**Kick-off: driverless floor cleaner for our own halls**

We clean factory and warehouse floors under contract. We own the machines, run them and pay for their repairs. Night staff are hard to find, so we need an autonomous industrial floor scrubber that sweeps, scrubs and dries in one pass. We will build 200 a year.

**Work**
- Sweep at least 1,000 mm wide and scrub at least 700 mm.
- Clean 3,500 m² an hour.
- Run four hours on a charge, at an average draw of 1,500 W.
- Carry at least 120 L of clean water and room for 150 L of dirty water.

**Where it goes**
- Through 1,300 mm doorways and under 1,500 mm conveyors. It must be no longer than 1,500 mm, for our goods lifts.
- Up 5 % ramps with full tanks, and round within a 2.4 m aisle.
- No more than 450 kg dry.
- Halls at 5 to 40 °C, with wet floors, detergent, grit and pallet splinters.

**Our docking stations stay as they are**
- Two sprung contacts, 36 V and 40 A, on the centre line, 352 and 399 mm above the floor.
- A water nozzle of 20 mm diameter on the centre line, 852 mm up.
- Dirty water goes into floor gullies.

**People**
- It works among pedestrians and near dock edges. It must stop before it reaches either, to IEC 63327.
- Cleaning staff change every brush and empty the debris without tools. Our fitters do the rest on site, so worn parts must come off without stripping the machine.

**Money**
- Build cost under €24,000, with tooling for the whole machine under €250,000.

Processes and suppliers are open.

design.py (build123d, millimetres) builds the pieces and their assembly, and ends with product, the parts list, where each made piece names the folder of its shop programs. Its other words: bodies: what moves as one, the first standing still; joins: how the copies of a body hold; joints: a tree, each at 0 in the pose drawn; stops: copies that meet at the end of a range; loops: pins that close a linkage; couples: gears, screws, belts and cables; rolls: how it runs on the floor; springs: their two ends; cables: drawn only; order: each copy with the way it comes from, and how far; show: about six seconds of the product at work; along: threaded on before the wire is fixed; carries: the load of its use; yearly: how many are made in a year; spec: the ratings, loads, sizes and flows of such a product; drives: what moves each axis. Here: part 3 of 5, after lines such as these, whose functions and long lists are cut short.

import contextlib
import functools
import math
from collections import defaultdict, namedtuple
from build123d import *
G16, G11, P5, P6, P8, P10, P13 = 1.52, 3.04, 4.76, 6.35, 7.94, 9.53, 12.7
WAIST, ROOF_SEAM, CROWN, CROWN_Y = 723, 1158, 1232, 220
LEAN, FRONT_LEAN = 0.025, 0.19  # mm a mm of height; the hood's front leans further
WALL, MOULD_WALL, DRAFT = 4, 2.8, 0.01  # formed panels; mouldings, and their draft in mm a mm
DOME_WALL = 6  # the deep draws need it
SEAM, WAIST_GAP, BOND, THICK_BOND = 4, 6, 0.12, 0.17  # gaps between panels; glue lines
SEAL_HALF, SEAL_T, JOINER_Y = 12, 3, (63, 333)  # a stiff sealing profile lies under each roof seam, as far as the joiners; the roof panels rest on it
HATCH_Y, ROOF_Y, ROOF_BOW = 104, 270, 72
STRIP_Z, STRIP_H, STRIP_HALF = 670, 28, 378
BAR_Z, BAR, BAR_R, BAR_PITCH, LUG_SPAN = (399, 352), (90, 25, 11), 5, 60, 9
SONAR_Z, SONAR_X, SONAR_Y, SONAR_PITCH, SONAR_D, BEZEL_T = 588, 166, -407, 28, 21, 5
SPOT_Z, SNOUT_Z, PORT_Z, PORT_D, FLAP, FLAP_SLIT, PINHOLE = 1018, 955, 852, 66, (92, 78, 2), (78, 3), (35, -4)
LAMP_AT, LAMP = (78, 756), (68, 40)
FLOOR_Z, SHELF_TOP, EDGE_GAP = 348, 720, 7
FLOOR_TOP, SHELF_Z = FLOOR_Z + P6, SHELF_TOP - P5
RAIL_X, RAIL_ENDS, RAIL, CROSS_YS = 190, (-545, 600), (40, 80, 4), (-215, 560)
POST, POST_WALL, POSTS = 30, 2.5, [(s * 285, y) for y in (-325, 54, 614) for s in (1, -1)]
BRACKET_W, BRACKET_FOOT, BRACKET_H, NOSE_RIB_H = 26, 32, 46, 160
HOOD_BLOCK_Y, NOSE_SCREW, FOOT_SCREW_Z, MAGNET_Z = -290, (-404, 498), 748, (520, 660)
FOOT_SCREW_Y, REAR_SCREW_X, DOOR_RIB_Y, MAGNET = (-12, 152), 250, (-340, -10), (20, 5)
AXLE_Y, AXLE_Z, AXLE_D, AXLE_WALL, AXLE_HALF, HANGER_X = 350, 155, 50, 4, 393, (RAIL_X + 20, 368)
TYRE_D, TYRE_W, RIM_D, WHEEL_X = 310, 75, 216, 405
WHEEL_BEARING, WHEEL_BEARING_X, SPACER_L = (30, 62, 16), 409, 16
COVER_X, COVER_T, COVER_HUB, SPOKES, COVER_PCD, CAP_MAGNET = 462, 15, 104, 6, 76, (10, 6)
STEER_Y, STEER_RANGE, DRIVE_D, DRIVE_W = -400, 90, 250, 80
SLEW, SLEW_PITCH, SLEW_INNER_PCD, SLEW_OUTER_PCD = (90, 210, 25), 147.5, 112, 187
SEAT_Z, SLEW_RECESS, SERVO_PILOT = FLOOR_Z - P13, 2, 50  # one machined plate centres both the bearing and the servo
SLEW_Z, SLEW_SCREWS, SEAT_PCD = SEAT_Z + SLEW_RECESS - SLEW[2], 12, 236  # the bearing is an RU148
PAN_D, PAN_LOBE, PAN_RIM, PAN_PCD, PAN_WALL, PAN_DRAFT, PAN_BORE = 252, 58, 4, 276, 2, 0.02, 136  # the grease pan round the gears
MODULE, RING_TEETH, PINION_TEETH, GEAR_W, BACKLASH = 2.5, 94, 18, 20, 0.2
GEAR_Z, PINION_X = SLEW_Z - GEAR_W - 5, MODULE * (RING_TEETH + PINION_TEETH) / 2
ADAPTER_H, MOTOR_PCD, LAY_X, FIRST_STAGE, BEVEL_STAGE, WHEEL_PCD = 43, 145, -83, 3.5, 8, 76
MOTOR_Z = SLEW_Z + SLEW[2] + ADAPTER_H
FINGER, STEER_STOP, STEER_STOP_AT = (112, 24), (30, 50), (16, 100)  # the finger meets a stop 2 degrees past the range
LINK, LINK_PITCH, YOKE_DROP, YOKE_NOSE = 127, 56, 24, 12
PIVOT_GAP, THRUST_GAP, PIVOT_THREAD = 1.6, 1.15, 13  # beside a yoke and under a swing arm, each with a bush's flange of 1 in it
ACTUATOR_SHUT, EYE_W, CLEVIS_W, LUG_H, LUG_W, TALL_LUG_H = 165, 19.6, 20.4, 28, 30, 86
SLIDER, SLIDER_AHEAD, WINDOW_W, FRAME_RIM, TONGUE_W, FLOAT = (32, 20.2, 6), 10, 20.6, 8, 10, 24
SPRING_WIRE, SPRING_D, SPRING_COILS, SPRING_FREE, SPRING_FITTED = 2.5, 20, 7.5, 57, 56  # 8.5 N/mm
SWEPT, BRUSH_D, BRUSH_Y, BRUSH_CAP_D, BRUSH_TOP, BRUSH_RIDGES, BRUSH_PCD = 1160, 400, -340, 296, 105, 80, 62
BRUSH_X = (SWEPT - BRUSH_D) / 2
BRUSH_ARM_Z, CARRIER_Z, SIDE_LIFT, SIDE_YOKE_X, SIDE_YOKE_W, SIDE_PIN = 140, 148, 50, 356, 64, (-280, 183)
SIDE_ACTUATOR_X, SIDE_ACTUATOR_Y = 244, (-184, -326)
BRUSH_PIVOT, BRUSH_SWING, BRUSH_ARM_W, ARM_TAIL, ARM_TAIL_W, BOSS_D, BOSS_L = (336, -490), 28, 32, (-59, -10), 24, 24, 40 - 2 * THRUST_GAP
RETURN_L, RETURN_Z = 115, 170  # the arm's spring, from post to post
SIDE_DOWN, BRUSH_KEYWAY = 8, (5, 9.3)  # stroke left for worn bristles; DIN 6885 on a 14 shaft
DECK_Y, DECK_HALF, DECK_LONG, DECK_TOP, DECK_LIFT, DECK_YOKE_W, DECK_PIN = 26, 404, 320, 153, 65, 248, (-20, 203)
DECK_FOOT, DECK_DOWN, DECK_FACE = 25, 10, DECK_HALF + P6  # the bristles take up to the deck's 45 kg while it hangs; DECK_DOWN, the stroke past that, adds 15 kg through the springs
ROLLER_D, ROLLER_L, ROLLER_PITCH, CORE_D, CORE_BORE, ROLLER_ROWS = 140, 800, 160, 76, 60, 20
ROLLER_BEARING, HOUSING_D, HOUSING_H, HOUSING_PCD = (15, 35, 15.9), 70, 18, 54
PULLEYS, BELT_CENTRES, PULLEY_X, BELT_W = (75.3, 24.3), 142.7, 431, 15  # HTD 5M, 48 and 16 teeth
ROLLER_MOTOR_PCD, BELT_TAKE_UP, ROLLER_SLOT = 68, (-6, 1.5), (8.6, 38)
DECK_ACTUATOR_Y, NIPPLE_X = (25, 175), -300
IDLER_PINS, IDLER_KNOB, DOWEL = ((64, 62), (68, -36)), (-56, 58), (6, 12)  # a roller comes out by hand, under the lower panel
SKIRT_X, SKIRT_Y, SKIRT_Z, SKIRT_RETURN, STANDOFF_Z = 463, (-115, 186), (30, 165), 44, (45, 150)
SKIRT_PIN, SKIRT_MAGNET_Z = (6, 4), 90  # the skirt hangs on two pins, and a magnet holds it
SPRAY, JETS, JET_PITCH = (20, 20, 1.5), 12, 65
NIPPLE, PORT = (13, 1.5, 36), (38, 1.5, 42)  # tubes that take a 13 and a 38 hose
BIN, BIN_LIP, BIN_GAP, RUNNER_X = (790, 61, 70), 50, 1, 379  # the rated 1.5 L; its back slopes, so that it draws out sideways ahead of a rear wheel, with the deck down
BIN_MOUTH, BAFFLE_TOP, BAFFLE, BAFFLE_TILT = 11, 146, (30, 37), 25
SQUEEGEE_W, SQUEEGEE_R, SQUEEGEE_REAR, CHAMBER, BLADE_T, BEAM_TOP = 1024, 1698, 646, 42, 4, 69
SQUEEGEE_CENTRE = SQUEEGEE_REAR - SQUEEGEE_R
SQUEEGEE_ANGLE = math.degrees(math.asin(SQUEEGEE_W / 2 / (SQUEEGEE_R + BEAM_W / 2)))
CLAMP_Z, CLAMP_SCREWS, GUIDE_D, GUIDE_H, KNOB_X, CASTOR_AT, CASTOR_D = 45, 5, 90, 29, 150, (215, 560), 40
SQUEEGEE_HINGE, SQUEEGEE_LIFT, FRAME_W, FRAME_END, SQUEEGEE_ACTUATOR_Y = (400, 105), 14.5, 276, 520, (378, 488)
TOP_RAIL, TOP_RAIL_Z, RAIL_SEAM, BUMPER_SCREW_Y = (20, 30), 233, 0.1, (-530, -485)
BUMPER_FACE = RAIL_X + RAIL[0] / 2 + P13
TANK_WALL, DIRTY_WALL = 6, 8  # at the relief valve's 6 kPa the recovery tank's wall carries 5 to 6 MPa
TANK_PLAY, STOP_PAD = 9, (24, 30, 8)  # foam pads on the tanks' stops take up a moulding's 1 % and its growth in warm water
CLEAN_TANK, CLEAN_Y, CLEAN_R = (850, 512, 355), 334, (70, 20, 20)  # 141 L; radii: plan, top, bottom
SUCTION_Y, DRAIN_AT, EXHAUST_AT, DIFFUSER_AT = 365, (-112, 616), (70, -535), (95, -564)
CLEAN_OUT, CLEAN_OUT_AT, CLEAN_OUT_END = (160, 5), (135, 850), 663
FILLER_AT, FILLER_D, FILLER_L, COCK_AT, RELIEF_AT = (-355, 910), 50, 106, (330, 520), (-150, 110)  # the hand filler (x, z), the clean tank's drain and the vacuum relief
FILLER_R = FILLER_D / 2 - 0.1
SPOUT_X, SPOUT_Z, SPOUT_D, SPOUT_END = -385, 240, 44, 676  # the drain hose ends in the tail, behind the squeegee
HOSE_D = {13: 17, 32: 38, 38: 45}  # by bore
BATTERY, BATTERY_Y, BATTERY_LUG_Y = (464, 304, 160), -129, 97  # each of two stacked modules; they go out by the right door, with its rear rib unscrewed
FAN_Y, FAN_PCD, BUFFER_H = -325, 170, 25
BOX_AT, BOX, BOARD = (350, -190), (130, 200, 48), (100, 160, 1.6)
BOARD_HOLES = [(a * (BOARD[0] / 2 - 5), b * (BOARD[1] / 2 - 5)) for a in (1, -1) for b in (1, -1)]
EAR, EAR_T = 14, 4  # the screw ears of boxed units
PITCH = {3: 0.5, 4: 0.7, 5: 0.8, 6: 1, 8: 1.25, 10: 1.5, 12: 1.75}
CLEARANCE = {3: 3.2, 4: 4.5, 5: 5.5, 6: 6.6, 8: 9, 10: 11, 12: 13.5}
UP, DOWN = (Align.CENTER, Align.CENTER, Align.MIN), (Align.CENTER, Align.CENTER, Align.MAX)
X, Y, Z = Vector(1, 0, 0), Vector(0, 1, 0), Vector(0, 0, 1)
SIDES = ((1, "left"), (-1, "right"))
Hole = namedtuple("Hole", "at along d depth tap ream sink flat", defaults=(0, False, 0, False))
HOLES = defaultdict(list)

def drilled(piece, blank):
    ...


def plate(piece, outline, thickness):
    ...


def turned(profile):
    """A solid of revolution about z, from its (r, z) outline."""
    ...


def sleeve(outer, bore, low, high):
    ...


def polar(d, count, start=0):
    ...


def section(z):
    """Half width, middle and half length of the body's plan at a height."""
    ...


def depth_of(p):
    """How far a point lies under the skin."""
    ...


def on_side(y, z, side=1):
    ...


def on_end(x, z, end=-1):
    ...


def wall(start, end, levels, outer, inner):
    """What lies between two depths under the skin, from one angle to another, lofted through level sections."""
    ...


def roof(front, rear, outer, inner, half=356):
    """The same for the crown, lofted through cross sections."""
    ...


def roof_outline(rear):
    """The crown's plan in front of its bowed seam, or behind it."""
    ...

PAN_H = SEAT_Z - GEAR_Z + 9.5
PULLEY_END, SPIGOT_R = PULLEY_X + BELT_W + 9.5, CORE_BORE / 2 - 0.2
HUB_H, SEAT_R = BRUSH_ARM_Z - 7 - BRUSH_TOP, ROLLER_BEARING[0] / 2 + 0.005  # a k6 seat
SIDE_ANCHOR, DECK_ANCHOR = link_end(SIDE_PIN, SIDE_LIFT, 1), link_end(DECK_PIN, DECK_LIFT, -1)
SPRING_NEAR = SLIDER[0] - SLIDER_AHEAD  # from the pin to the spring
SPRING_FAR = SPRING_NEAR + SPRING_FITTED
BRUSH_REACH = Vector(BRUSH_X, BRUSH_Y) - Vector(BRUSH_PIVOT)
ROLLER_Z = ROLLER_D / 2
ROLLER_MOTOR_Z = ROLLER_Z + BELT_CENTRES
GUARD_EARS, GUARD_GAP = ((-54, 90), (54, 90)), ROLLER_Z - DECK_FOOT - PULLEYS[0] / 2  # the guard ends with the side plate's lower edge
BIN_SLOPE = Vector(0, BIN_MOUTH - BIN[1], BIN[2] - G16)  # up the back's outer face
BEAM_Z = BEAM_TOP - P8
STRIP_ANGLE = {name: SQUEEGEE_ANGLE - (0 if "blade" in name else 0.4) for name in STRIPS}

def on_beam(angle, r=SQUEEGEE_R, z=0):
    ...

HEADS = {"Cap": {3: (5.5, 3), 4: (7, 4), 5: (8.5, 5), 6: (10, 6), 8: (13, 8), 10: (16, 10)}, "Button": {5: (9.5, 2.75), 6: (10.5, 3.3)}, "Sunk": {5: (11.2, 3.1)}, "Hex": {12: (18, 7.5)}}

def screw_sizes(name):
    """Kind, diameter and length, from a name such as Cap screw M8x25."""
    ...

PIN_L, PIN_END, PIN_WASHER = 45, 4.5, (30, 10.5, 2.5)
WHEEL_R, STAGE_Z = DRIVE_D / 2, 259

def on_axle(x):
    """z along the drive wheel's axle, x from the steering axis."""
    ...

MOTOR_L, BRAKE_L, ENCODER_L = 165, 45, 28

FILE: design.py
def make_nose_lidar():
    with BuildPart() as p:
        with BuildSketch():
            RectangleRounded(60, 60, 6)
        extrude(amount=34)
        add(turned([(0, 34), (27, 34), (24, 72, 4), (0, 72)]))
    return drilled("Nose lidar", p.part)


def camera(wide, high, deep):
    """A sealed camera with two lenses behind a dark glass; it looks along z from its back."""
    with BuildPart() as p:
        with BuildSketch():
            RectangleRounded(wide, high, 2.8)
        extrude(amount=deep)
        with Locations((-wide / 4, 0, deep), (wide / 4, 0, deep)):
            Cylinder(high / 5, 1, mode=Mode.SUBTRACT)
    return p.part


def make_twin_sonar():
    """z = 0 on the panel's face; the housing lies behind the panel."""
    back = -WALL - 1
    with BuildPart() as p:
        with BuildSketch(Plane.XY.offset(back)):
            SlotCenterToCenter(SONAR_PITCH, 26)
        extrude(amount=-14)
        with GridLocations(SONAR_PITCH, 0, 2, 1):
            add(turned([(0, back), (SONAR_D / 2 + 0.3, back), (SONAR_D / 2 + 0.3, BEZEL_T + 2, 1), (7, BEZEL_T + 2), (6.5, BEZEL_T + 1), (0, BEZEL_T + 1)]))
    return p.part


def make_marker_lamp():
    with BuildPart() as p:
        with BuildSketch():
            RectangleRounded(*LAMP, 17)
        extrude(amount=7)
        fillet(p.edges().group_by(Axis.Z)[-1], 4)
    return p.part


def make_light_strip():
    return wall(-143, -37, (STRIP_Z - 6, STRIP_Z + 6), WALL + 2 * BOND + 3, WALL + 2 * BOND + 7)


SEAL_DEPTHS = DOME_WALL + BOND, DOME_WALL + BOND + SEAL_T


def level_seal(y, front):
    """Under the seam round the roof, from that y on one side to the other."""
    half, middle, long = section(ROOF_SEAM)[:3]
    angle = math.degrees(math.atan2((y - middle) / long, on_side(y, ROOF_SEAM).origin.X / half))
    return wall(*((-180 - angle, angle) if front else (angle, 180 - angle)), tuple(ROOF_SEAM - 3 + SEAL_HALF * k / 3 for k in range(-2, 3)), *SEAL_DEPTHS)


def make_front_seam_seal():
    return level_seal(JOINER_Y[0] - 8, True)


def make_rear_seam_seal():
    return level_seal(JOINER_Y[1] + 14, False)


def make_hatch_seam_seal():
    return roof(HATCH_Y - SEAL_HALF, HATCH_Y + SEAL_HALF, *SEAL_DEPTHS, 294)


def make_bow_seam_seal():
    with BuildPart() as p:
        add(roof(ROOF_Y - 10, ROOF_Y + ROOF_BOW + 20, *SEAL_DEPTHS, 294))
        band = roof_outline(True).moved(Pos(0, -SEAL_HALF)) - roof_outline(True).moved(Pos(0, SEAL_HALF - SEAM))
        extrude(band, amount=1400, both=True, mode=Mode.INTERSECT)
    return p.part


def make_touchscreen():
    with BuildPart() as p:
        with BuildSketch():
            RectangleRounded(220, 140, 10)
        extrude(amount=15)
        with Locations((0, 0, 15)):
            Box(196, 116, 1, mode=Mode.SUBTRACT)
    return p.part


def make_stop_switch():
    return turned([(0, -48), (10.5, -48), (10.5, -12), (11, -12), (11, 0), (14.5, 0), (14.5, 3), (12.5, 4), (12.5, 23), (10.05, 23), (10.05, 9), (0, 9)])


def make_stop_head():
    return turned([(0, 13), (10, 13), (10, 27), (17, 29), (17, 38, 2.5), (0, 39)])


# ---------------------------------------------------------------- bought: electrics and plumbing

UNITS = {  # width, length between the ears, height, and whether it has cooling fins
    "Traction drive": (120, 155, 55, True), "Steering drive": (75, 110, 35, True), "Brush drive": (90, 110, 60, True), "Converter": (70, 120, 35, True), "Computer": (120, 180, 55, True),
    "Contactor": (60, 70, 75, False), "Main fuse": (35, 90, 35, False), "Branch fuses": (55, 100, 40, False), "Service plug": (55, 80, 30, False), "Safety relay": (45, 100, 80, False), "Inertial unit": (40, 40, 20, False), "Drop sensor": (24, 40, 22, False),
    "Pump": (90, 170, 90, False), "Strainer": (60, 50, 90, False), "Water valve": (40, 50, 70, False), "Fill valve": (60, 80, 75, False), "Drain valve": (64, 80, 80, False), "Exhaust diffuser": (56, 110, 70, False),
}


def ears(wide, long):
    with BuildPart() as p:
        with BuildSketch():
            RectangleRounded(min(wide, 30), long + 2 * EAR, 4)
        extrude(amount=EAR_T)
    return p.part


def sockets(piece):
    """Where leads and hoses end on a unit's top, in its coordinates, with their diameters."""
    wide, long, high, _ = UNITS[piece]
    ends = [(point(PLACES[piece][0].inverse(), run["through"][k][1]), run["d"]) for run in CABLES for k in (0, -1)]
    return {(round(p.X), round(p.Y)): d for p, d in ends if abs(p.Z - high) < 0.1 and abs(p.X) < wide / 2 and abs(p.Y) < long / 2}


def unit(piece):
    """A sealed box. Each lead plugs into a keyed socket of its own, and each hose into a push-fit collar."""
    wide, long, high, fins = UNITS[piece]
    with BuildPart() as p:
        with BuildSketch():
            RectangleRounded(wide, long, 5)
        extrude(amount=high)
        fillet(p.edges().group_by(Axis.Z)[-1], 3)
        add(ears(wide, long))
        if fins:
            with Locations((0, 0, high)):
                with GridLocations(10, 0, wide // 10 - 2, 1):
                    Box(5, long + 2, 16, mode=Mode.SUBTRACT)
        for (x, y), d in sockets(piece).items():
            with Locations((x, y, high - 8.5)):
                Cylinder(d / 2 + 2.8, 14.5, align=UP)
                if d not in HOSE_D.values():
                    Box(d + 8, 2.4, 14.5, align=UP)  # key
        for (x, y), d in sockets(piece).items():
            with Locations((x, y, high)):
                Cylinder(d / 2 + 0.9, 7, align=UP, mode=Mode.SUBTRACT)
    return drilled(piece, p.part)


DRAIN_DROP, DIFFUSER_TAIL = FLOOR_Z - SPOUT_Z, (DIFFUSER_AT[1] - EXHAUST_AT[1], DIFFUSER_AT[0] - EXHAUST_AT[0], -34)


def make_drain_valve():
    """It hangs, with z down; a lever on its rear face opens it without power."""
    wide, _, high, _ = UNITS["Drain valve"]
    outlet = Plane((0, 0, DRAIN_DROP), z_dir=Y)
    with BuildPart() as p:
        add(unit("Drain valve"))
        add(turned([(0, high), (21, high), (21, DRAIN_DROP + 22, 8), (0, DRAIN_DROP + 22)]))
        with Locations((-wide / 2 - 4, 0, high - 10)):
            Box(8, 14, 70)
        with Locations(outlet):
            Cylinder(19, TAIL_L[38], align=UP)
            Cylinder(17, TAIL_L[38], align=UP, mode=Mode.SUBTRACT)
        Cylinder(17.5, DRAIN_DROP + 18, align=UP, mode=Mode.SUBTRACT)
    return p.part


def make_exhaust_diffuser():
    """It hangs, with z down and its bottom shut: 28 L/s leave level through 116 cm2 of foam, at under 2.5 m/s."""
    wide, long, high, _ = UNITS["Exhaust diffuser"]
    x, y, tip = DIFFUSER_TAIL
    with BuildPart() as p:
        add(unit("Exhaust diffuser"))
        with Locations((x, y, 0)):
            Cylinder(20, 30, align=UP)
            Cylinder(16, -tip, align=DOWN)
        with Locations((x, y, 26)):
            Cylinder(14, 26 - tip, align=DOWN, mode=Mode.SUBTRACT)
        with Locations((0, 0, 6)):
            Box(wide - 8, long - 8, high - 10, align=UP, mode=Mode.SUBTRACT)
        for side, low in ((1, 8), (-1, 34)):
            with Locations((side * wide / 2, 0, low)):
                with GridLocations(0, 24, 1, 4):
                    Box(12, 21, high - low - 6, align=UP, mode=Mode.SUBTRACT)
        with Locations((0, 0, 12)):
            Box(wide - 14, long + 2, high - 18, align=UP, mode=Mode.SUBTRACT)
    return p.part


BOX_FLOOR = 10


def make_control_box():
    """A die-cast enclosure with four bosses and two ledges for the board, and a cable entry in its inner wall."""
    with BuildPart() as p:
        with BuildSketch():
            RectangleRounded(*BOX[:2], 6)
        extrude(amount=BOX[2])
        add(ears(*BOX[:2]))
        with BuildSketch(Plane.XY.offset(3)):
            RectangleRounded(BOX[0] - 5, BOX[1] - 5, 4)
            with GridLocations(BOX[0] - 12, BOX[1] - 12, 2, 2):
                Rectangle(12, 12, mode=Mode.SUBTRACT)
        extrude(amount=BOX[2], mode=Mode.SUBTRACT)
        with Locations(*BOARD_HOLES):
            Cylinder(4, BOX_FLOOR, align=UP)
        with GridLocations(BOARD[0] - 1, 0, 2, 1):
            Box(5, BOARD[1] - 10, BOX_FLOOR, align=UP)
        with Locations((-BOX[0] / 2, 0, 20)):
            Box(10, BOX[1] - 40, 20, mode=Mode.SUBTRACT)
    return drilled("Control box", p.part)


def make_control_lid():
    return plate("Control lid", RectangleRounded(*BOX[:2], 6), 3)


TERMINALS = ((-190, -125), (-150, -125))


def battery_module(piece, lug_z):
    """A steel case with a grip in each end, and four lugs by which the modules are screwed together."""
    w, l, h = BATTERY
    with BuildPart() as p:
        with BuildSketch():
            RectangleRounded(w, l, 8)
        extrude(amount=h)
        with Locations((0, BATTERY_LUG_Y, lug_z), (0, -BATTERY_LUG_Y, lug_z)):
            Box(w + 48, 24, 6, align=UP)
        with Locations((w / 2, 0, h - 45), (-w / 2, 0, h - 45)):
            Box(50, 110, 30, mode=Mode.SUBTRACT)
        if lug_z:
            Box(w + 48, l - 20, 6, align=UP)
        else:
            with Locations(*[(x, y, h) for x, y in TERMINALS]):
                Cylinder(12, 12, align=UP)
    return drilled(piece, p.part)


def make_battery():
    return battery_module("Battery", 0)


def make_lower_battery():
    """It plugs into the module above it."""
    return battery_module("Lower battery", BATTERY[2] - 6)


FAN_H, MUFFLER_Z, EXHAUST_Z = 165, 104, 52


def make_fan():
    with BuildPart() as p:
        add(turned([(0, 0), (FAN_PCD / 2 + 12, 0), (FAN_PCD / 2 + 12, 4), (48, 4), (48, 72), (73, 80, 5), (73, FAN_H - 30, 10), (19, FAN_H - 26), (19, FAN_H), (16, FAN_H), (16, FAN_H - 40), (0, FAN_H - 40)]))
        outlet = Vector(EXHAUST_AT[0], EXHAUST_AT[1] - FAN_Y)
        add(turned([(0, 60), (24, 60), (24, outlet.length + 22, 5), (0, outlet.length + 22)]).moved(Plane((0, 0, MUFFLER_Z), z_dir=outlet).location))
        add(sleeve(32, 28, EXHAUST_Z, MUFFLER_Z).moved(Pos(outlet)))
    return drilled("Fan", p.part)


TAIL_L, CUFF_L = {13: 30, 38: 50}, {13: 18, 32: 20, 38: 20}  # by the hose's bore
ELBOW_RISE = 32


def weld_flange(r):
    return [(r - 2, -4), (r - 0.2, -4), (r - 0.2, 0), (r + 7, 0), (r + 7, 4)]


def spigot(bore):
    """Its flange is welded to a tank at z = 0."""
    r, end = bore / 2, TAIL_L[bore]
    return turned([*weld_flange(r), (r, 4), (r, end - 8), (r + 0.4, end - 8), (r - 0.4, end), (r - 2, end)])


def elbow(bore):
    """The same, with the hose tail along x."""
    r, tail = bore / 2, Plane((0, 0, ELBOW_RISE), z_dir=X)
    with BuildPart() as p:
        add(turned([*weld_flange(r), (r + 1, 4), (r + 1, ELBOW_RISE + r + 2, 3), (0, ELBOW_RISE + r + 2), (0, ELBOW_RISE + r - 1), (r - 2, ELBOW_RISE + r - 1)]))
        add(turned([(0, 0), (r, 0), (r, TAIL_L[bore] - 8), (r + 0.4, TAIL_L[bore] - 8), (r - 0.4, TAIL_L[bore]), (0, TAIL_L[bore])]).moved(tail.location))
        Cylinder(r - 2, ELBOW_RISE + r - 1, align=UP, mode=Mode.SUBTRACT)
        with Locations(tail):
            Cylinder(r - 2.5, TAIL_L[bore], align=UP, mode=Mode.SUBTRACT)
    return p.part

def hose_end(bore):
    """The end of a hose on its tail, whose tip is at z = 0, under a worm-drive clip."""
    r, long = HOSE_D[bore] / 2, CUFF_L[bore]
    with BuildPart() as p:
        add(turned([(bore / 2, -long), (r, -long), (r, 2 - long), (r + 0.7, 2 - long), (r + 0.7, 11 - long), (r, 11 - long), (r, 0), (bore / 2, 0)]))
        with Locations(Plane((r + 3.5, 0, 6.5 - long), z_dir=Y)):
            Cylinder(4, 14)
    return p.part


def make_level_switch():
    return turned([(0, -50), (8, -50, 3), (8, 3), (13, 3), (13, 13, 2), (0, 13)])


def make_switch_gasket():
    """Drawn free: its hole of 22 squeezes it by a fifth."""
    return turned([(7.95, -TANK_WALL - 5), (10.5, -TANK_WALL - 5), (11.7, -TANK_WALL - 2), (11.7, 0), (15, 0), (15, 3), (7.95, 3)])


def make_cable_lug():
    with BuildPart() as p:
        with BuildSketch():
            with Locations((LUG_SPAN / 2, 0)):
                SlotCenterToCenter(LUG_SPAN, 10)
            Circle(2.65, mode=Mode.SUBTRACT)
        extrude(amount=1)
        add(sleeve(7.6, 4.6, 1, 14).moved(Pos(LUG_SPAN, 0)))
    return p.part


def make_float_cage():
    with BuildPart() as p:
        add(turned([(16, 10), (18.8, 10), (18.8, 0), (52, 0), (52, -3), (38, -3), (38, -110, 8), (0, -110), (0, -107), (35, -107), (35, -3), (16, -3)]))
        with Locations((0, 0, -55)):
            with PolarLocations(36, 8):
                Box(12, 14, 80, mode=Mode.SUBTRACT)
    return drilled("Float cage", p.part)


def make_fill_coupling():
    """A funnel leads the station's nozzle of 20 into a lip seal, ahead of the check valve."""
    r = PORT_D / 2
    return turned([(r - 2, -2), (r - 2, 5), (r - 0.1, 5), (r - 0.1, 0), (r + 7, 0), (r + 7, -3), (r + 1, -3), (16, -32), (16, -62), (8.5, -66), (8.5, -72), (5.5, -72), (5.5, -60), (10.3, -58), (10.3, -42), (9.6, -40), (10.3, -38), (10.3, -32)])


def make_filler_neck():
    """z = 0 on the rear shell's outside; its flange lies behind the shell, and its hose tail points straight down."""
    place, r, back = on_end(*FILLER_AT, 1), FILLER_R, -behind(on_end(*FILLER_AT, 1), DOME_WALL + BOND, 60, 48)
    tail = Plane((0, 0, -FILLER_L), z_dir=heading(place.location.inverse(), -Z)).location
    with BuildPart() as p:
        add(turned([(0, 6), (r, 6), (r, back), (r + 7, back), (r + 7, back - 3), (r, back - 3), (r, -FILLER_L - 22, 8), (0, -FILLER_L - 22)]))
        add(turned([(0, 0), (19, 0), (19, 52), (19.4, 52), (18.6, 60), (0, 60)]).moved(tail))
        add([turned([(0, 7), (r - 3, 7), (r - 3, -FILLER_L - 19, 5), (0, -FILLER_L - 19)]), turned([(0, 0), (16.5, 0), (16.5, 61), (0, 61)]).moved(tail)], mode=Mode.SUBTRACT)
    return p.part


def make_filler_cap():
    """It lifts at 2 kPa, so a stuck float can't swell the tank."""
    r = FILLER_R
    return turned([(0, 9), (r + 6, 9, 3), (r + 6, 1), (r + 1, 1), (r + 1, 6), (r - 2.96, 6), (r - 2.96, -8), (r - 5, -8), (r - 5, 6), (0, 6)])


def make_clean_out_plug():
    """z = 0 on the neck's rim. A wing nut in its dish spreads the rubber ring."""
    r = CLEAN_OUT[0] / 2 - CLEAN_OUT[1] + 0.04
    with BuildPart() as p:
        add(turned([(0, -40), (r - 3, -40), (r, -36), (r, 0), (r + 15, 0), (r + 15, 3, 1.5), (r - 10, 3), (r - 14, -24), (0, -24)]))
        with Locations((0, 0, -24)):
            Cylinder(11, 16, align=UP)
            Box(80, 7, 25, align=UP)
    return p.part


def make_drain_cock():
    with BuildPart() as p:
        add(turned([*weld_flange(12.5), (14, 4), (14, 26), (18, 28), (18, 56), (12.5, 58), (12.5, 76), (10.5, 76)]))
        with Locations((22, 0, 42)):
            Box(10, 8, 34)
    return p.part


def make_relief_valve():
    return turned([*weld_flange(12.5), (17, 4), (17, 26, 3), (0, 26), (0, 22), (10.5, 22)])


def make_drain_spout():
    """z runs rearward from the hose's axis, and the tail lies along x."""
    r, end = SPOUT_D / 2 + 0.04, SPOUT_END - DRAIN_AT[1]
    with BuildPart() as p:
        add(turned([(0, -r), (r, -r, 8), (r, end - 2), (r - 1, end), (0, end)]))
        with Locations(Plane.YZ):
            Cylinder(19, TAIL_L[38], align=UP)
            Cylinder(17, TAIL_L[38], align=UP, mode=Mode.SUBTRACT)
        add(turned([(0, 3 - r), (r - 3, 3 - r, 5), (r - 3, end), (0, end)]), mode=Mode.SUBTRACT)
    return p.part


def make_key_switch():
    with BuildPart() as p:
        add(turned([(0, -45), (10.5, -45), (10.5, -12), (11, -12), (11, 0), (14.5, 0), (14.5, 3), (12, 7), (0, 7)]))
        with Locations((0, 0, 7)):
            Box(2, 9, 10, mode=Mode.SUBTRACT)
    return p.part


# ---------------------------------------------------------------- how it goes together

PLACES, WHERE, BODY, HOSE_END = defaultdict(list), {}, {}, {}
JOINS, JOINTS, STOPS, LOOPS, COUPLES, SPRINGS, DRIVES, ORDER = [], [], [], [], [], [], [], []
OPEN_STEPS = [ORDER]
FAR = 150  # how far a piece or a group travels, unless the room is tighter


def xyz(v):
    return [round(c, 4) + 0.0 for c in Vector(v)]


def frame(origin, z_dir=Z, x_dir=None):
    return Plane(origin, x_dir=x_dir, z_dir=z_dir).location


def upright(x, y, z, hanging=False):
    """For a plate that stands along the robot and grows toward +x."""
    return frame((x, y, z), X, -Y if hanging else Y)


def point(place, *local):
    return (place * Pos(*local)).position


def heading(place, local=Z):
    return point(place, local) - place.position


def put(piece, place, body="chassis"):
    PLACES[piece].append(place)
    copy = f"{piece}-{len(PLACES[piece])}"
    WHERE[copy], BODY[copy] = place, body
    return copy


def fit(copies, way, travel=FAR, **words):
    OPEN_STEPS[-1].append({"put": list(copies), **({"from": xyz(way), "travel": travel} if way else {}), **words})


def draw(copies, way, travel, then=()):
    """Things leave along their axis, and in a tight place go on by further moves."""
    fit(copies, None, path=[xyz(move) for move in (way * travel, *then)]) if then else fit(copies, way, travel)


def join(kind, copy, *others):
    JOINS.extend([copy, other, kind] for other in others)


def mount(piece, place, way, body="chassis", travel=FAR, then=(), **joins):
    copy = put(piece, place, body)
    draw([copy], way, travel, then)
    for kind, others in joins.items():
        join(kind, copy, *([others] if isinstance(others, str) else others))
    return copy


@contextlib.contextmanager
def aside(name, way, travel=FAR, **words):
    """What is put together inside it is built on the bench, and then fitted as one."""
    OPEN_STEPS.append([])
    yield
    ORDER.append({"group": name, "steps": OPEN_STEPS.pop()})
    fit(["@" + name], way, travel, **words)


def hole(copy, at, way, d, depth, **kind):
    """Gives a copy's piece a hole, unless another copy has given it the same."""
    back, holes = WHERE[copy].inverse(), HOLES[copy.rsplit("-", 1)[0]]
    start = point(back, at)
    along = (point(back, Vector(at) + way) - start).normalized()
    if not any(h.d == d and h.along.cross(along).length < 1e-3 and (start - h.at).cross(along).length < 0.05 and (start - h.at).length < depth for h in holes):
        holes.append(Hole(start, along, d, depth, **kind))


def tap(copy, at, way, d, reach, wall=None):
    """Through a wall, or blind for a screw that reaches so far in."""
    thread = wall + 2 * PITCH[d] if wall else reach + 1.5 * PITCH[d]
    hole(copy, at, way, d, thread + 1.5 * PITCH[d] + 0.2, tap=thread)


def fasten(name, seats, way, through, into, wall=None, gap=0, sunk=0, then=()):
    """Screws whose heads bear at seats, or sunk below them. They pass (copy, thickness) pairs and a gap, and hold in a tapped hole.

    Those in metal that have no lock nut are set with medium threadlocker.
    """
    (kind, d, length), copies = screw_sizes(name), []
    for seat_point in map(Vector, seats):
        head, run = seat_point + way * sunk, 0
        if sunk:
            hole(through[0][0], seat_point, way, HEADS[kind][d][0] + 1, sunk, flat=True)
        for copy, thickness in through:
            if copy:
                hole(copy, head + way * run, way, CLEARANCE[d], thickness + 1, sink=HEADS[kind][d][0] if kind == "Sunk" and not run else 0)
            run += thickness
        if not into.startswith("Insert"):
            tap(into, head + way * (run + gap), way, d, length - run - gap, wall)
        copies.append(put(name, frame(head, -way), BODY[into]))
    draw(copies, -way, length + sunk + 2, then)
    return copies


def set_screw(name, hub, axis_point, out, shaft_r, hub_r):
    _, d, length = screw_sizes(name)
    hole(hub, axis_point + out * hub_r, -out, d, hub_r - shaft_r + 3.5 * PITCH[d] + 0.2, tap=hub_r - shaft_r + 2 * PITCH[d])
    mount(name, frame(axis_point + out * (shaft_r + length), out), out, BODY[hub], hub_r)


def bush(eye, at, out, thickness=P6, gap=PIVOT_GAP):
    """at lies on the face that the eye turns against."""
    hole(eye, Vector(at) + out * gap, out, 12, thickness + 2, ream=True)
    mount("Bush", frame(Vector(at) + out * gap, -out), -out, BODY[eye], 10, press=eye)


def pivot(into, at, out, length=10, wall=P6, then=(), nut_then=()):
    """A shoulder screw in a tapped plate, locked by a nut behind it."""
    tap(into, at, -out, 8, PIVOT_THREAD, wall)
    draw([put(f"Shoulder screw {length}", frame(at, out), BODY[into])], out, length + PIVOT_THREAD + 2, then)
    mount("Nut" if wall == P6 else "Thin nut", frame(Vector(at) - out * wall, -out), -out, BODY[into], 9, nut_then)


def clevis_pin(at, body, across, then=(), out=X, clear=0):
    """Through two lugs and an actuator's eye, with its head toward out; its clip goes in along across, from so far clear of the lugs."""
    face = CLEVIS_W / 2 + P6
    head = at + out * (face + PIN_WASHER[2])
    mount("Pin washer", frame(at + out * face, out), out, body, 10, then)
    pin = mount("Clevis pin", frame(head, out, across), out, body, PIN_L + 5, then)
    mount("Pin washer", frame(at - out * face, -out), -out, body, 15 + clear, then)
    mount("R-clip", frame(head - out * (PIN_L - PIN_END), -out, across), -across, body, 35, [then[0] + across * 35, *then[1:]] if body == "chassis" else [-out * clear] * (clear > 0), snap=pin)


def hose_on(fitting, bore, tip, out=Z, clip=None):
    """tip, out and the clip's side are in the fitting's coordinates."""
    place = WHERE[fitting] * frame(tip, out, clip)
    HOSE_END[fitting, len([f for f, _ in HOSE_END if f == fitting])] = mount(f"Hose end {bore}", place, heading(place), BODY[fitting], CUFF_L[bore] + 5, clamp=fitting)


def hinge(name, on, at, axis, moves=None, **words):
    JOINTS.append({"name": name, "type": "hinge", "on": on, "moves": moves or name, "at": xyz(at), "axis": xyz(axis), **words})


def loop(a, b, at, axis):
    LOOPS.append({"between": [a, b], "at": xyz(at), "axis": xyz(axis)})


def drive(joint, by, rated, peak, speed, **words):
    DRIVES.append({"joint": joint, "by": list(by), "rated": rated, "peak": peak, "speed": speed, **words})


def ring_of(place, d, count, start=0):
    return [point(place, x, y, 0) for x, y in polar(d, count, start)]


def behind(place, depth, wide, high):
    """How deep a flat face must lie at a seat, for its corners to stay that deep under the curved skin."""
    return 2 * depth - min(depth_of(place.from_local_coords((a * wide / 2, b * high / 2, -depth))) for a in (1, -1) for b in (1, -1))


def wall_frame(place, depth, z, wide=BRACKET_W, high=0):
    """Upright behind the skin at a seat: +y points out, and the origin lies at that height."""
    out, depth = Vector(place.z_dir.X, place.z_dir.Y).normalized(), behind(place, depth, wide, high)
    origin = place.origin - place.z_dir * depth + place.y_dir * ((z - place.origin.Z + place.z_dir.Z * depth) / place.y_dir.Z)
    return frame(origin, Z, out.cross(Z))


def skin_screw(panel_copy, place, thick, into, name, wall=None, gap=BOND):
    fasten(name, [place.origin], -place.z_dir, [(panel_copy, thick)], into, wall, gap)


# --- chassis

def magnet_places(s, y):
    return [place.offset(-MAGNET[1] - behind(place, WALL + THICK_BOND, MAGNET[0], 0)).location for place in (on_side(y, z, s) for z in MAGNET_Z)]


def rib_behind_magnets(s, y):
    rib = wall_frame(on_side(y, sum(MAGNET_Z) / 2, s), WALL + MAGNET[1], FLOOR_TOP)
    backs = [point(rib.inverse(), place.position) for place in magnet_places(s, y)]
    return rib * Pos(0, min(p.Y + LEAN * p.Z for p in backs) - 0.02, 0)


def stop_pad(base, face, toward):
    """face: a point on the stop; toward: the way to the tank."""
    mount("Stop pad", frame(face + toward * BOND, toward, Z.cross(toward)), toward, travel=20, glue=base)


def tank_stop(base, foot, toward):
    bracket = mount("Shell bracket", frame(foot, Z, toward.cross(Z)), Z, weld=base)
    high = BRACKET_H - STOP_PAD[1] / 2 - 1
    stop_pad(bracket, foot + Z * high - toward * (LEAN * high), (toward + Z * LEAN).normalized())


def build_chassis():
    floor = mount("Floor", Pos(0, 0, FLOOR_Z), Z)
    level = FLOOR_Z - RAIL[1] / 2
    rails = {s: mount("Rail", frame((s * RAIL_X, RAIL_ENDS[0], level), Y, s * X), -Z, weld=floor) for s in (1, -1)}
    for y in CROSS_YS:
        mount("Cross tube", frame((RAIL[0] / 2 - RAIL_X, y, level), X, Y), -Z, weld=[floor, *rails.values()])
    hangers = [mount("Axle hanger", upright(min(s * x, s * (x + P10)), AXLE_Y, AXLE_Z), -Z, weld=floor) for x in HANGER_X for s in (1, -1)]
    axle = mount("Axle", frame((0, AXLE_Y, AXLE_Z), X), -Z, weld=hangers)
    stubs = {s: mount("Stub axle", frame((s * AXLE_HALF, AXLE_Y, AXLE_Z), s * X), s * X, weld=axle) for s in (1, -1)}
    caps, pads = {}, {}
    for x, y in POSTS:
        post = mount("Post", Pos(x, y, FLOOR_TOP), Z, weld=floor)
        caps[x, y] = mount("Post cap", Pos(x, y, SHELF_Z - P10), Z, weld=post)
        if y > 0:
            toward = Y if y < CLEAN_Y else -Y
            stop_pad(post, Vector(x, y, FLOOR_TOP + 200) + toward * (POST / 2), toward)
    for s in (1, -1):
        mount("Steering stop", frame((STEER_STOP_AT[0], STEER_Y + s * STEER_STOP_AT[1] + P10 / 2, FLOOR_TOP), -Y, X), Z, weld=floor)
        pads[s] = mount("Bumper pad", upright(min(s * BUMPER_FACE, s * (BUMPER_FACE - P13)), sum(BUMPER_SCREW_Y) / 2, level), s * X, weld=rails[s])
        tank_stop(floor, Vector(s * (CLEAN_TANK[0] / 2 + TANK_PLAY), CLEAN_Y, FLOOR_TOP), -s * X)
    nose_ribs = {s: mount("Nose rib", wall_frame(on_side(*NOSE_SCREW, s), WALL + 2 * BOND, FLOOR_TOP), Z, weld=floor) for s in (1, -1)}
    return floor, pads, axle, stubs, caps, nose_ribs


def cheek_pair(piece, x, wide, pin, hanging, body, base):
    """Two bushed plates either side of a pair of yokes; pin is the lower yoke's (y, z)."""
    y, z = pin
    for s in (1, -1):
        face = x + s * wide / 2
        plate_copy = mount(piece, upright(min(face + s * PIVOT_GAP, face + s * (PIVOT_GAP + P6)), y, z + LINK_PITCH * hanging, hanging), -Z if hanging else Z, body, weld=base)
        for rise in (0, LINK_PITCH):
            bush(plate_copy, (face, y, z + rise), s * X)


def lug_for(piece, x, side, pin, hanging, body, base):
    """The lug of an actuator whose eye lies at x; it stands on that side of the eye."""
    face = x + side * 10
    return mount(piece, upright(min(face, face + side * P8), *pin, hanging), -Z if hanging else Z, body, weld=base)


def hang_yokes(name, piece, x, wide, anchor, pin):
    along, yokes = Vector(0, pin[0] - anchor[0], pin[1] - anchor[1]).normalized(), {}
    up = Z - along * along.Z
    for level, rise, normal in (("upper", LINK_PITCH, up), ("lower", 0, -up)):
        body, at = f"{name} {level} yoke", Vector(x, anchor[0], anchor[1] + rise)
        yokes[rise] = mount(piece, frame(at, normal, along.cross(normal)), -Z, body, 120)
        for s in (1, -1):
            pivot(yokes[rise], at + X * (s * wide / 2), s * X, nut_then=() if x else [-along * 30, -Z * 250])
        hinge(body, "chassis", at, X)
    return yokes


def pin_to_yokes(name, yokes, x, wide, pin):
    for rise, yoke_copy in yokes.items():
        for s in (1, -1):
            pivot(yoke_copy, (x + s * wide / 2, pin[0], pin[1] + rise), s * X, then=[X * (80 * s)] if x else (), nut_then=() if not x else [Z * 60, X * math.copysign(FAR, x)] if rise else [(0, 60, -5), -Z * FAR])
    hinge(name, f"{name} lower yoke", (x, *pin), X)
    loop(f"{name} upper yoke", name, (x, pin[0], pin[1] + LINK_PITCH), X)


def clevis(piece, pin, hanging, body, base, x=0):
    """Two lugs either side of an actuator's eye, which lies at x."""
    return [mount(piece, upright(x + face, *pin, hanging), -Z if hanging else Z, body, 60, [Y * 30] * hanging, weld=base) for face in (CLEVIS_W / 2, -CLEVIS_W / 2 - P6)]


def floating_clevis(name, piece, pin, along, base, x=0, sprung=True):
    """Lets what hangs on it ride over the floor; springs give the pressure that the actuator sets."""
    body, lugs = BODY[base], clevis(piece, pin, False, BODY[base], base, x)
    for (s, side), lug_copy in zip(SIDES, lugs):
        middle, joint = Vector(x + s * (CLEVIS_W + P6) / 2, *pin), f"{name} float {side}"
        if sprung:
            spring = put("Float spring", frame(middle + along * SPRING_NEAR, along), joint)
            fit([spring], None, path=[xyz(along * (FLOAT - SPRING_FITTED - 0.4)), xyz(X * (40 * s))])
            SPRINGS.append({"copy": spring, "from": [joint, xyz(middle + along * SPRING_NEAR)], "to": [body, xyz(middle + along * SPRING_FAR)]})
        slider = mount("Slider", frame(middle - X * (SLIDER[2] / 2), X, along), s * X, joint, 30)
        JOINTS.append({"name": joint, "type": "slide", "on": body, "moves": joint, "at": xyz(middle), "axis": xyz(along), "range": [0, FLOAT], "holds_by": "load", "after": {f"{name} lift": 0}})
        STOPS.extend({"joint": joint, "at": end, "between": [slider, lug_copy]} for end in (0, FLOAT))


def hang_actuator(name, x, side, top, foot, raised, down, path=(-Z * 200,)):
    """raised is where its foot stands at the end of the lift; down is its stroke past the first touch on the floor."""
    a, b, out = Vector(x, *top), Vector(x, *foot), -side * X
    way = (b - a).normalized()
    case, rod = put("Actuator case", frame(a, way, out), f"{name} actuator"), put("Actuator rod", frame(b, way, out), f"{name} rod")
    fit([case, rod], None, path=[xyz(move) for move in path])
    hinge(f"{name} actuator", "chassis", a, X)
    sliders = {f"{name} float {hand}": 0 for _, hand in SIDES}
    JOINTS.append({"name": f"{name} lift", "type": "slide", "on": f"{name} actuator", "moves": f"{name} rod", "at": xyz(b), "axis": xyz(-way), "range": [-down, round((b - a).length - math.dist(top, raised), 1)], "after": sliders})
    for pinned in sliders:
        loop(f"{name} rod", pinned, b, X)
    drive(f"{name} lift", (case, rod), 2000, 2500, 8, brake=True)  # it has no brake, but a screw that locks itself


floor, bumper_pads, axle, stubs, post_caps, nose_ribs = build_chassis()
LUG_Z = FLOOR_Z - LUG_H
cheek_pair("Deck hanger", 0, DECK_YOKE_W, DECK_ANCHOR, True, "chassis", floor)
for y in (DECK_ACTUATOR_Y[0], SQUEEGEE_ACTUATOR_Y[0]):
    for lug_copy in clevis("Clevis lug", (y, LUG_Z), True, "chassis", floor):
        hole(lug_copy, WHERE[lug_copy].position, X, 10, P6 + 2, ream=True)
side_top_lugs = {}
for s, side in SIDES:
    cheek_pair("Side hanger", s * SIDE_YOKE_X, SIDE_YOKE_W, SIDE_ANCHOR, True, "chassis", floor)
    side_top_lugs[s] = lug_for("Lug", s * SIDE_ACTUATOR_X, -s, (SIDE_ACTUATOR_Y[0], LUG_Z), True, "chassis", floor)
    face = s * FRAME_W / 2
    bush(mount("Squeegee cheek", upright(min(face + s * PIVOT_GAP, face + s * (PIVOT_GAP + P6)), AXLE_Y, AXLE_Z), Y, weld=axle), (face, *SQUEEGEE_HINGE), s * X)


# --- steered drive wheel

def build_steering():
    base, axis = Pos(0, STEER_Y), Vector(0, STEER_Y)
    seat_plate = mount("Steering seat", base * Pos(0, 0, FLOOR_Z) * Rot(180, 0, 0), -Z)
    fasten("Cap screw M10x16", ring_of(base * Pos(0, 0, FLOOR_TOP), SEAT_PCD, 4, 45), -Z, [(floor, P6)], seat_plate, P13)
    outer, inner = put("Slewing outer ring", base * Pos(0, 0, SLEW_Z)), put("Slewing inner ring", base * Pos(0, 0, SLEW_Z), "steering")
    fit([outer, inner], -Z)
    fasten("Cap screw M8x25", ring_of(base * Pos(0, 0, SLEW_Z), SLEW_OUTER_PCD, SLEW_SCREWS, 15), Z, [(outer, SLEW[2] - 8.6)], seat_plate, P13 - SLEW_RECESS, sunk=8.6)
    gear = mount("Ring gear", base * Pos(0, 0, GEAR_Z), -Z, "steering")
    pinion_place = base * Pos(PINION_X, 0, GEAR_Z - 1) * Rot(0, 0, 180 / PINION_TEETH)
    servo, servo_shaft = put("Servo case", base * Pos(PINION_X, 0, FLOOR_TOP)), put("Servo output", pinion_place, "pinion")
    fit([servo, servo_shaft], Z)
    fasten("Cap screw M5x16", ring_of(base * Pos(PINION_X, 0, FLOOR_TOP + 10), 70, 4, 45), -Z, [(servo, 10)], floor, P6)
    pinion = mount("Pinion", pinion_place, -Z, "pinion", 40)
    mount("Pinion washer", pinion_place * Pos(0, 0, -1.6), -Z, "pinion", 20)
    fasten("Button screw M6x12", [point(pinion_place, 0, 0, -1.6)], Z, [(None, 1.6)], servo_shaft, gap=0.5)
    pan = mount("Gear pan", base * Pos(0, 0, SEAT_Z - PAN_H), -Z)
    fasten("Cap screw M5x12", ring_of(base * Pos(0, 0, SEAT_Z - PAN_WALL), PAN_PCD, 4, 45), Z, [(pan, PAN_WALL)], seat_plate, P13)
    case, shaft = put("Reducer case", base, "steering"), put("Reducer input", base, "traction motor")
    layshaft, output = put("Reducer layshaft", base * Pos(LAY_X, 0), "layshaft"), put("Reducer output", base * on_axle(0), "traction")
    with aside("drive unit", -Z, 380):
        fit([case, shaft, layshaft, output], Z)
        wheel = mount("Drive wheel", base * on_axle(0), X, "traction")
        fasten("Cap screw M10x25", ring_of(base * on_axle(-8), WHEEL_PCD, 5), -X, [(wheel, 12)], output)
    adapter = mount("Motor adapter", base * Pos(0, 0, SLEW_Z + SLEW[2]), Z, "steering")
    fasten("Cap screw M8x80", ring_of(base * Pos(0, 0, MOTOR_Z), SLEW_INNER_PCD, 6, 30), -Z, [(adapter, 18), (inner, SLEW[2]), (gear, GEAR_W + 5)], case, sunk=ADAPTER_H - 18)
    top = base * Pos(0, 0, MOTOR_Z)
    stator, rotor = put("Traction stator", top, "steering"), put("Traction rotor", top, "traction motor")
    brake, encoder = put("Traction brake", top * Pos(0, 0, MOTOR_L), "steering"), put("Traction encoder", top * Pos(0, 0, MOTOR_L + BRAKE_L), "steering")
    fit([stator, rotor, brake, encoder], Z)
    seats = ring_of(top * Pos(0, 0, 12), MOTOR_PCD, 4, 135)
    finger = mount("Steering finger", top * Pos(0, 0, 12), Z, "steering", 260)
    fasten("Cap screw M8x35", [at + Z * P8 for at in seats[:2]], -Z, [(finger, P8), (stator, 12)], adapter, 14)
    fasten("Cap screw M8x25", seats[2:], -Z, [(stator, 12)], adapter, 14)
    hinge("steering", "chassis", axis + Z * SLEW_Z, Z, range=[-STEER_RANGE, STEER_RANGE])
    hinge("pinion", "chassis", pinion_place.position, Z)
    hinge("traction", "steering", axis + Z * WHEEL_R, X)
    hinge("layshaft", "steering", axis + Vector(LAY_X, 0, STAGE_Z), Z)
    hinge("traction motor", "steering", axis + Z * MOTOR_Z, Z)
    COUPLES.append({"follows": "pinion", "drive": "steering", "ratio": -RING_TEETH / PINION_TEETH, "between": [pinion, gear]})
    COUPLES.append({"follows": "layshaft", "drive": "traction", "ratio": BEVEL_STAGE, "between": [layshaft, output], "unit": True})
    COUPLES.append({"follows": "traction motor", "drive": "layshaft", "ratio": -FIRST_STAGE, "between": [shaft, layshaft], "unit": True})
    drive("steering", (servo, servo_shaft), 100, 200, 60, brake=True)
    drive("traction", (stator, rotor), 85, 170, 640, brake=True)
    return wheel


def build_rear_wheel(s, side):
    body, out, wide = f"{side} wheel", s * X, WHEEL_BEARING[2]

    def at(x):
        return frame((s * x, AXLE_Y, AXLE_Z), out, Z)

    with aside(body, out):
        centre, tyre = put("Wheel centre", at(WHEEL_X), body), put("Rear tyre", at(WHEEL_X), body)
        fit([centre, tyre], out)
        for x, way in ((WHEEL_BEARING_X, -out), (WHEEL_BEARING_X + wide + SPACER_L, out)):
            outer = put("Wheel bearing outer", at(x), body)
            fit([outer, put("Wheel bearing inner", at(x))], way, 60)
            join("press", outer, centre)
            if way == -out:
                mount("Bearing spacer", at(x + wide), out, travel=60)
    end = WHEEL_BEARING_X + 2 * wide + SPACER_L
    mount("Axle washer", at(end), out, travel=40)
    fasten("Hex screw M12x25", [at(end + 3).position], -out, [(None, 3)], stubs[s], gap=0.5)
    cover = mount("Wheel cover", at(COVER_X), out, body)
    spots = [at(COVER_X + MOULD_WALL) * Pos(x, y) for x, y in polar(COVER_PCD, 3, 60)]
    for spot in spots:
        mount("Washer M5", spot, out, body, 20)
    screws = fasten("Cap screw M5x12", [point(spot, 0, 0, 1) for spot in spots], -out, [(None, 1), (cover, MOULD_WALL)], centre)
    for piece in ("Rim ring", "Hub ring"):
        mount(piece, at(COVER_X + COVER_T), out, body, glue=cover)
    with aside(f"{side} hub cap", out):
        cap = mount("Hub cap", at(COVER_X + COVER_T), out, body)
        for spot, screw_copy in zip(spots, screws):
            mount("Cap magnet", spot * Pos(0, 0, 1 + HEADS["Cap"][5][1] + 0.04), -out, body, 20, glue=cap, magnet=screw_copy)
    hinge(body, "chassis", at(WHEEL_X).position, X)
    return tyre


# --- scrub deck

def build_roller(name, half, side_plate, far_plate):
    """In a half of the deck whose +x side drives it."""
    out = heading(half, X)

    def at(x, z=ROLLER_Z):
        return half * frame((x, -ROLLER_PITCH / 2, z), X, Y)

    def cross_pin(hub, centre):
        hole(hub, centre + across * (CORE_BORE / 2), -across, 8, CORE_BORE + 3, ream=True)
        mount("Cross pin", frame(centre - across * 35, across), across, name, 80, press=hub)

    face, motor_body, across = DECK_FACE, f"{name} motor", heading(half, Y)
    with aside(f"{name} shaft", -out, ROLLER_L + 80):
        shaft = mount("Roller shaft", at(ROLLER_L / 2), Z, name)
        cross_pin(shaft, at(ROLLER_L / 2 - 12).position)
        hole(shaft, at(PULLEY_END - 4).position + across * 7.5, -across, 5.1, 2.5)  # the set screw's tip stands in it
    inner, outer = put("Roller bearing inner", at(face), name), put("Roller bearing outer", at(face), "deck")
    fit([inner, outer], out)
    join("press", inner, shaft)
    housing = mount("Bearing housing", at(face), out, "deck")
    fasten("Cap screw M5x16", ring_of(at(face + HOUSING_H), HOUSING_PCD, 4, 45), -out, [(housing, HOUSING_H - 8)], side_plate, P6, sunk=8)
    motor, rotor = put("Roller motor", at(DECK_HALF, ROLLER_MOTOR_Z), "deck"), put("Roller rotor", at(DECK_HALF, ROLLER_MOTOR_Z), motor_body)
    fit([motor, rotor], -out, 70)
    fasten("Cap screw M6x16", ring_of(at(face, ROLLER_MOTOR_Z), ROLLER_MOTOR_PCD, 4), -out, [(None, P6)], motor)
    pulleys = []
    for piece, z, body, hub_r in (("Roller pulley", ROLLER_Z, name, 15), ("Motor pulley", ROLLER_MOTOR_Z, motor_body, 13)):
        pulleys.append(mount(piece, at(PULLEY_X, z), out, body))
        set_screw(f"Set screw M5x{hub_r - 5}", pulleys[-1], at(PULLEY_END - 4, z).position, across, 5, hub_r)
    belt = put("Belt", at(PULLEY_X), "deck")
    fit([belt], None, in_place="wound")  # it is slipped over the flanges with the motor slid down
    guard = mount("Belt guard", at(face), out, "deck")
    fasten("Cap screw M5x8", [point(at(face + MOULD_WALL), x, y, 0) for x, y in GUARD_EARS], -out, [(guard, MOULD_WALL)], side_plate, P6)
    roller = mount("Roller", at(ROLLER_L / 2), -out, name, ROLLER_L + 40)
    far = half * frame((-face, -ROLLER_PITCH / 2, ROLLER_Z), -X, -Y)
    inward = far * Rot(180, 0, 0)
    for x, y in IDLER_PINS:
        hole(far_plate, point(far, x, y, 0), out, DOWEL[0], P6 + 2, ream=True)
        mount("Dowel", far * Pos(x, y, -P6), -out, "deck", 20, press=far_plate)
    with aside(f"{name} idler", -out):
        hub = mount("Idler hub", inward, Z, name)
        cross_pin(hub, point(inward, 0, 0, 42))
        inner, outer = put("Roller bearing inner", inward * Pos(0, 0, 14), "deck"), put("Roller bearing outer", inward * Pos(0, 0, 14), name)
        fit([inner, outer], -out)
        join("press", outer, hub)
        stub = mount("Idler stub", inward, -out, "deck", press=inner)
        idler = mount("Idler plate", far, -out, "deck")
        fasten("Cap screw M8x16", [point(far, 0, 0, P5)], out, [(idler, P5)], stub)
    for x, y in IDLER_PINS:
        hole(idler, point(far, x, y, P5), out, DOWEL[0] + 0.2, P5 + 1)
    hole(idler, point(far, *IDLER_KNOB, P5), out, CLEARANCE[8], P5 + 1)
    tap(far_plate, point(far, *IDLER_KNOB, 0), out, 8, 16, P6)
    mount("Star knob", far * Pos(*IDLER_KNOB, P5), -out, "deck", 20)
    hinge(name, "deck", at(0).position, out)
    hinge(motor_body, "deck", at(DECK_HALF, ROLLER_MOTOR_Z).position, out)
    COUPLES.append({"follows": motor_body, "drive": name, "between": pulleys[::-1], "belt": belt})
    drive(name, (motor, rotor), 6.6, 9, 5000)


def build_deck():
    middle = Pos(0, DECK_Y)
    halves = middle, middle * Rot(0, 0, 180)
    yokes = hang_yokes("deck", "Deck yoke", 0, DECK_YOKE_W, DECK_ANCHOR, DECK_PIN)
    foot = DECK_ACTUATOR_Y[1], DECK_TOP + LUG_H
    hang_actuator("deck", 0, -1, (DECK_ACTUATOR_Y[0], LUG_Z), foot, (foot[0], foot[1] + DECK_LIFT), DECK_DOWN)
    clevis_pin(Vector(0, DECK_ACTUATOR_Y[0], LUG_Z), "chassis", Y, [-Y * 75, Z * FAR])
    with aside("deck", -Z, 300):
        hood = mount("Deck hood", middle, Z, "deck")
        spray_y, spray_z = DECK_Y - DECK_LONG / 2 + 25, DECK_TOP - G11 - SPRAY[1] / 2
        spray = mount("Spray tube", frame((-DECK_HALF, spray_y, spray_z), X, Y), -Z, "deck", weld=hood)
        inlet = Vector(NIPPLE_X, spray_y, DECK_TOP - G11)
        hole(spray, inlet, -Z, NIPPLE[0] - 2 * NIPPLE[1], 3)
        hole(hood, inlet + Z * G11, -Z, NIPPLE[0] + 7, G11 + 1)
        for k in range(JETS):
            hole(spray, (JET_PITCH * (k - (JETS - 1) / 2), spray_y, spray_z - SPRAY[1] / 2), Z, 2, 3)
        nipple = mount("Spray nipple", Pos(inlet), Z, "deck", weld=spray)
        plates = [mount("Deck side", half * upright(DECK_HALF, 0, 0), heading(half, X), "deck", weld=[hood, spray]) for half in halves]
        cheek_pair("Deck cheek", 0, DECK_YOKE_W, DECK_PIN, False, "deck", hood)
        posts = {}
        for s in (1, -1):
            for z in STANDOFF_Z:
                mount("Skirt standoff", frame((s * DECK_FACE, DECK_Y, z), s * X), s * X, "deck", weld=plates[s < 0])
            posts[s] = mount("Magnet post", frame((s * DECK_FACE, DECK_Y, SKIRT_MAGNET_Z), s * X), s * X, "deck", weld=plates[s < 0])
        mount("Throw baffle", Pos(0, DECK_Y + DECK_LONG / 2 + G16 * math.sin(math.radians(BAFFLE_TILT)), BAFFLE_TOP) * Rot(-BAFFLE_TILT, 0, 0), Y, "deck", weld=hood)
        runners = [mount("Bin runner", Pos(s * RUNNER_X, DECK_Y + DECK_LONG / 2, DECK_FOOT - G11), -Z, "deck", weld=hood) for s in (1, -1)]
        floating_clevis("deck", "Deck lug", foot, Y, hood)
        hose_on(nipple, 13, Z * NIPPLE[2])
        build_roller("front roller", halves[0], *plates)
        build_roller("rear roller", halves[1], *plates[::-1])
        for s in (1, -1):
            magnet = mount("Magnet", frame((s * (SKIRT_X - MAGNET[1]), DECK_Y, SKIRT_MAGNET_Z), s * X), s * X, "deck", 30, glue=posts[s])
            skirt = mount("Skirt", frame((s * (SKIRT_X + G16), SKIRT_Y[0], sum(SKIRT_Z) / 2), -s * X, -s * Z), s * X, "deck", magnet=magnet)
            for z in STANDOFF_Z:
                hole(skirt, (s * (SKIRT_X + G16), DECK_Y, z), -s * X, SKIRT_PIN[0] + 0.6, G16 + 1)
    pin_to_yokes("deck", yokes, 0, DECK_YOKE_W, DECK_PIN)
    clevis_pin(Vector(0, *foot), "deck rod", -Z, [Y * 75, -Z * FAR])
    return runners


def build_bin(runners):
    corner = Vector(0, DECK_Y + DECK_LONG / 2 + BIN_GAP, DECK_FOOT)
    with aside("bin", None, path=[[0, 0, 3.5], [BIN[0] + 120, 0, 0]]):
        tray = mount("Bin", Pos(corner), Z, "deck", rests=runners)
        ends = [mount("Bin end", upright(min(s * BIN[0] / 2, s * (BIN[0] / 2 + G11)), corner.Y, corner.Z), s * X, "deck", weld=tray) for s in (1, -1)]
        toe = corner + Vector(0, BIN[1], G16) + BIN_SLOPE.normalized() * 1.25
        mount("Bin back", frame(toe, X.cross(BIN_SLOPE), X), Y, "deck", weld=ends)

# --- side brushes

def build_side_brush(s, side):
    name, swing, body, x = f"{side} carrier", f"{side} brush arm", f"{side} brush", s * SIDE_YOKE_X
    top, arm_top = CARRIER_Z + P6, BRUSH_ARM_Z + P6
    yokes = hang_yokes(name, "Side yoke", x, SIDE_YOKE_W, SIDE_ANCHOR, SIDE_PIN)
    foot, tail = (SIDE_ACTUATOR_Y[1], top + LUG_H), Vector(ARM_TAIL)

    def at(z):
        return Pos(s * BRUSH_X, BRUSH_Y, z)

    def spot(z, off=Vector()):
        return Vector(s * (BRUSH_PIVOT[0] + off.X), BRUSH_PIVOT[1] + off.Y, z)

    def lying(z):
        return Pos(spot(z)) if s > 0 else Pos(spot(z + P6)) * Rot(0, 180, 0)

    with aside(name, -Z, 300):
        carrier = mount("Carrier", lying(CARRIER_Z), Z, name)
        cheek_pair("Carrier cheek", x, SIDE_YOKE_W, SIDE_PIN, False, name, carrier)
        boss = mount("Arm boss", Pos(spot(arm_top + THRUST_GAP)), Z, name, weld=carrier)
        floating_clevis(side, "Side lug", foot, -Y, carrier, s * SIDE_ACTUATOR_X, False)
        for z, way in ((arm_top, Z), (arm_top + BOSS_L + 2 * THRUST_GAP, -Z)):
            bush(boss, spot(z), way, BOSS_L, THRUST_GAP)
        edges = (tail.normalized(), 45, -ARM_TAIL_W), (BRUSH_REACH.normalized().rotate(Axis.Z, BRUSH_SWING), 70, BRUSH_ARM_W)
        stop_heads = [spot(CARRIER_Z, way * run + Z.cross(way) * (wide + math.copysign(HEADS["Cap"][6][0] + 0.04, wide)) / 2) for way, run, wide in edges]
        stops = fasten("Cap screw M6x10", stop_heads, Z, [], carrier, P6)
        with aside(swing, -Z, 200):
            arm = mount("Brush arm", lying(BRUSH_ARM_Z), Z, swing)
            motor, shaft = put("Side gearmotor", at(arm_top), swing), put("Side motor shaft", at(BRUSH_TOP), body)
            fit([motor, shaft], Z)
            fasten("Cap screw M5x16", ring_of(at(BRUSH_ARM_Z), 42, 4, 45), Z, [(arm, P6)], motor)
            hub = mount("Brush hub", at(BRUSH_TOP), -Z, body)
            set_screw("Set screw M5x10", hub, at(BRUSH_TOP + HUB_H / 2 + 4).position, -X, 6, 18)
        pivot(arm, spot(arm_top), Z, 40)
        loops = spot(RETURN_Z, tail), spot(RETURN_Z, tail + Y * RETURN_L)
        SPRINGS.append({"copy": mount("Return spring", Pos(loops[0]), Z, swing), "from": [swing, xyz(loops[0])], "to": [name, xyz(loops[1])]})
        pivot(arm, spot(arm_top, tail), Z, 40)
        pivot(carrier, spot(top, tail + Y * RETURN_L), Z, 20)
    pin_to_yokes(name, yokes, x, SIDE_YOKE_W, SIDE_PIN)
    hang_actuator(side, s * SIDE_ACTUATOR_X, -s, (SIDE_ACTUATOR_Y[0], LUG_Z), foot, (foot[0], foot[1] + SIDE_LIFT), SIDE_DOWN, [-Y * 100])
    pivot(side_top_lugs[s], (s * (SIDE_ACTUATOR_X - 10), SIDE_ACTUATOR_Y[0], LUG_Z), s * X, 20, P8)
    clevis_pin(Vector(s * SIDE_ACTUATOR_X, *foot), f"{side} rod", -Z, out=-s * X, clear=30)
    brush = mount("Side brush", at(0), -Z, body)
    for knob in ring_of(at(BRUSH_TOP - 7), BRUSH_PCD, 3, 60):  # undone by hand from below, with the brush raised
        hole(brush, knob - Z * 3, Z, 16, 3, flat=True)
        hole(brush, knob, Z, CLEARANCE[8], 8)
        tap(hub, knob + Z * 7, Z, 8, 9, 10)
        mount("Star knob", frame(knob, -Z), -Z, body, 20)
    hinge(swing, name, spot(arm_top), s * Z, range=[0, BRUSH_SWING])
    STOPS.extend({"joint": swing, "at": end, "between": [arm, stop]} for end, stop in zip((0, BRUSH_SWING), stops))
    hinge(body, swing, at(BRUSH_TOP).position, -s * Z)
    drive(body, (motor, shaft), 6.5, 13, 600)


# --- squeegee

def build_beam():
    centre, body = Pos(0, SQUEEGEE_CENTRE), "squeegee"
    top = mount("Beam top", centre * Pos(0, 0, BEAM_Z), Z, body)
    webs = {end: mount(f"{end} web", centre, -Z, body, weld=top) for end in ("Front", "Rear")}
    for s in (1, -1):
        mount("Beam end", centre * Rot(0, 0, s * (STRIP_ANGLE["Rear web"] - 0.2)) * frame((-G11 / 2, SQUEEGEE_R, BEAM_Z / 2 + 4), X, Y), -Z, body, weld=top)
    hose_on(mount("Suction port", Pos(0, SQUEEGEE_REAR, BEAM_TOP), Z, body, weld=top), 38, Z * PORT[2])
    for end, s in (("Front", -1), ("Rear", 1)):
        blade, strap = (mount(f"{end} {piece}", centre, s * Y, body) for piece in ("blade", "strap"))
        for k in range(CLAMP_SCREWS):
            angle = (2 * k / (CLAMP_SCREWS - 1) - 1) * (SQUEEGEE_ANGLE - 1.4)
            head = point(centre, on_beam(angle, SQUEEGEE_R + s * (CHAMBER / 2 + BLADE_T + G16), CLAMP_Z))
            fasten("Button screw M5x12", [head], on_beam(angle, -s), [(strap, G16), (blade, BLADE_T)], webs[end], P6)
    for s, side in SIDES:
        x = s * (SQUEEGEE_W - GUIDE_D) / 2
        foot = Vector(x, SQUEEGEE_CENTRE + math.sqrt(SQUEEGEE_R ** 2 - x ** 2), BEAM_TOP)
        mount("Guide roller", Pos(foot + Z * 0.3), Z, f"{side} guide roller")
        mount("Roller cap", Pos(foot + Z * (GUIDE_H + 0.6)), Z, body)
        pivot(top, foot, Z, 40, P8)
        hinge(f"{side} guide roller", body, foot, Z)
    return top
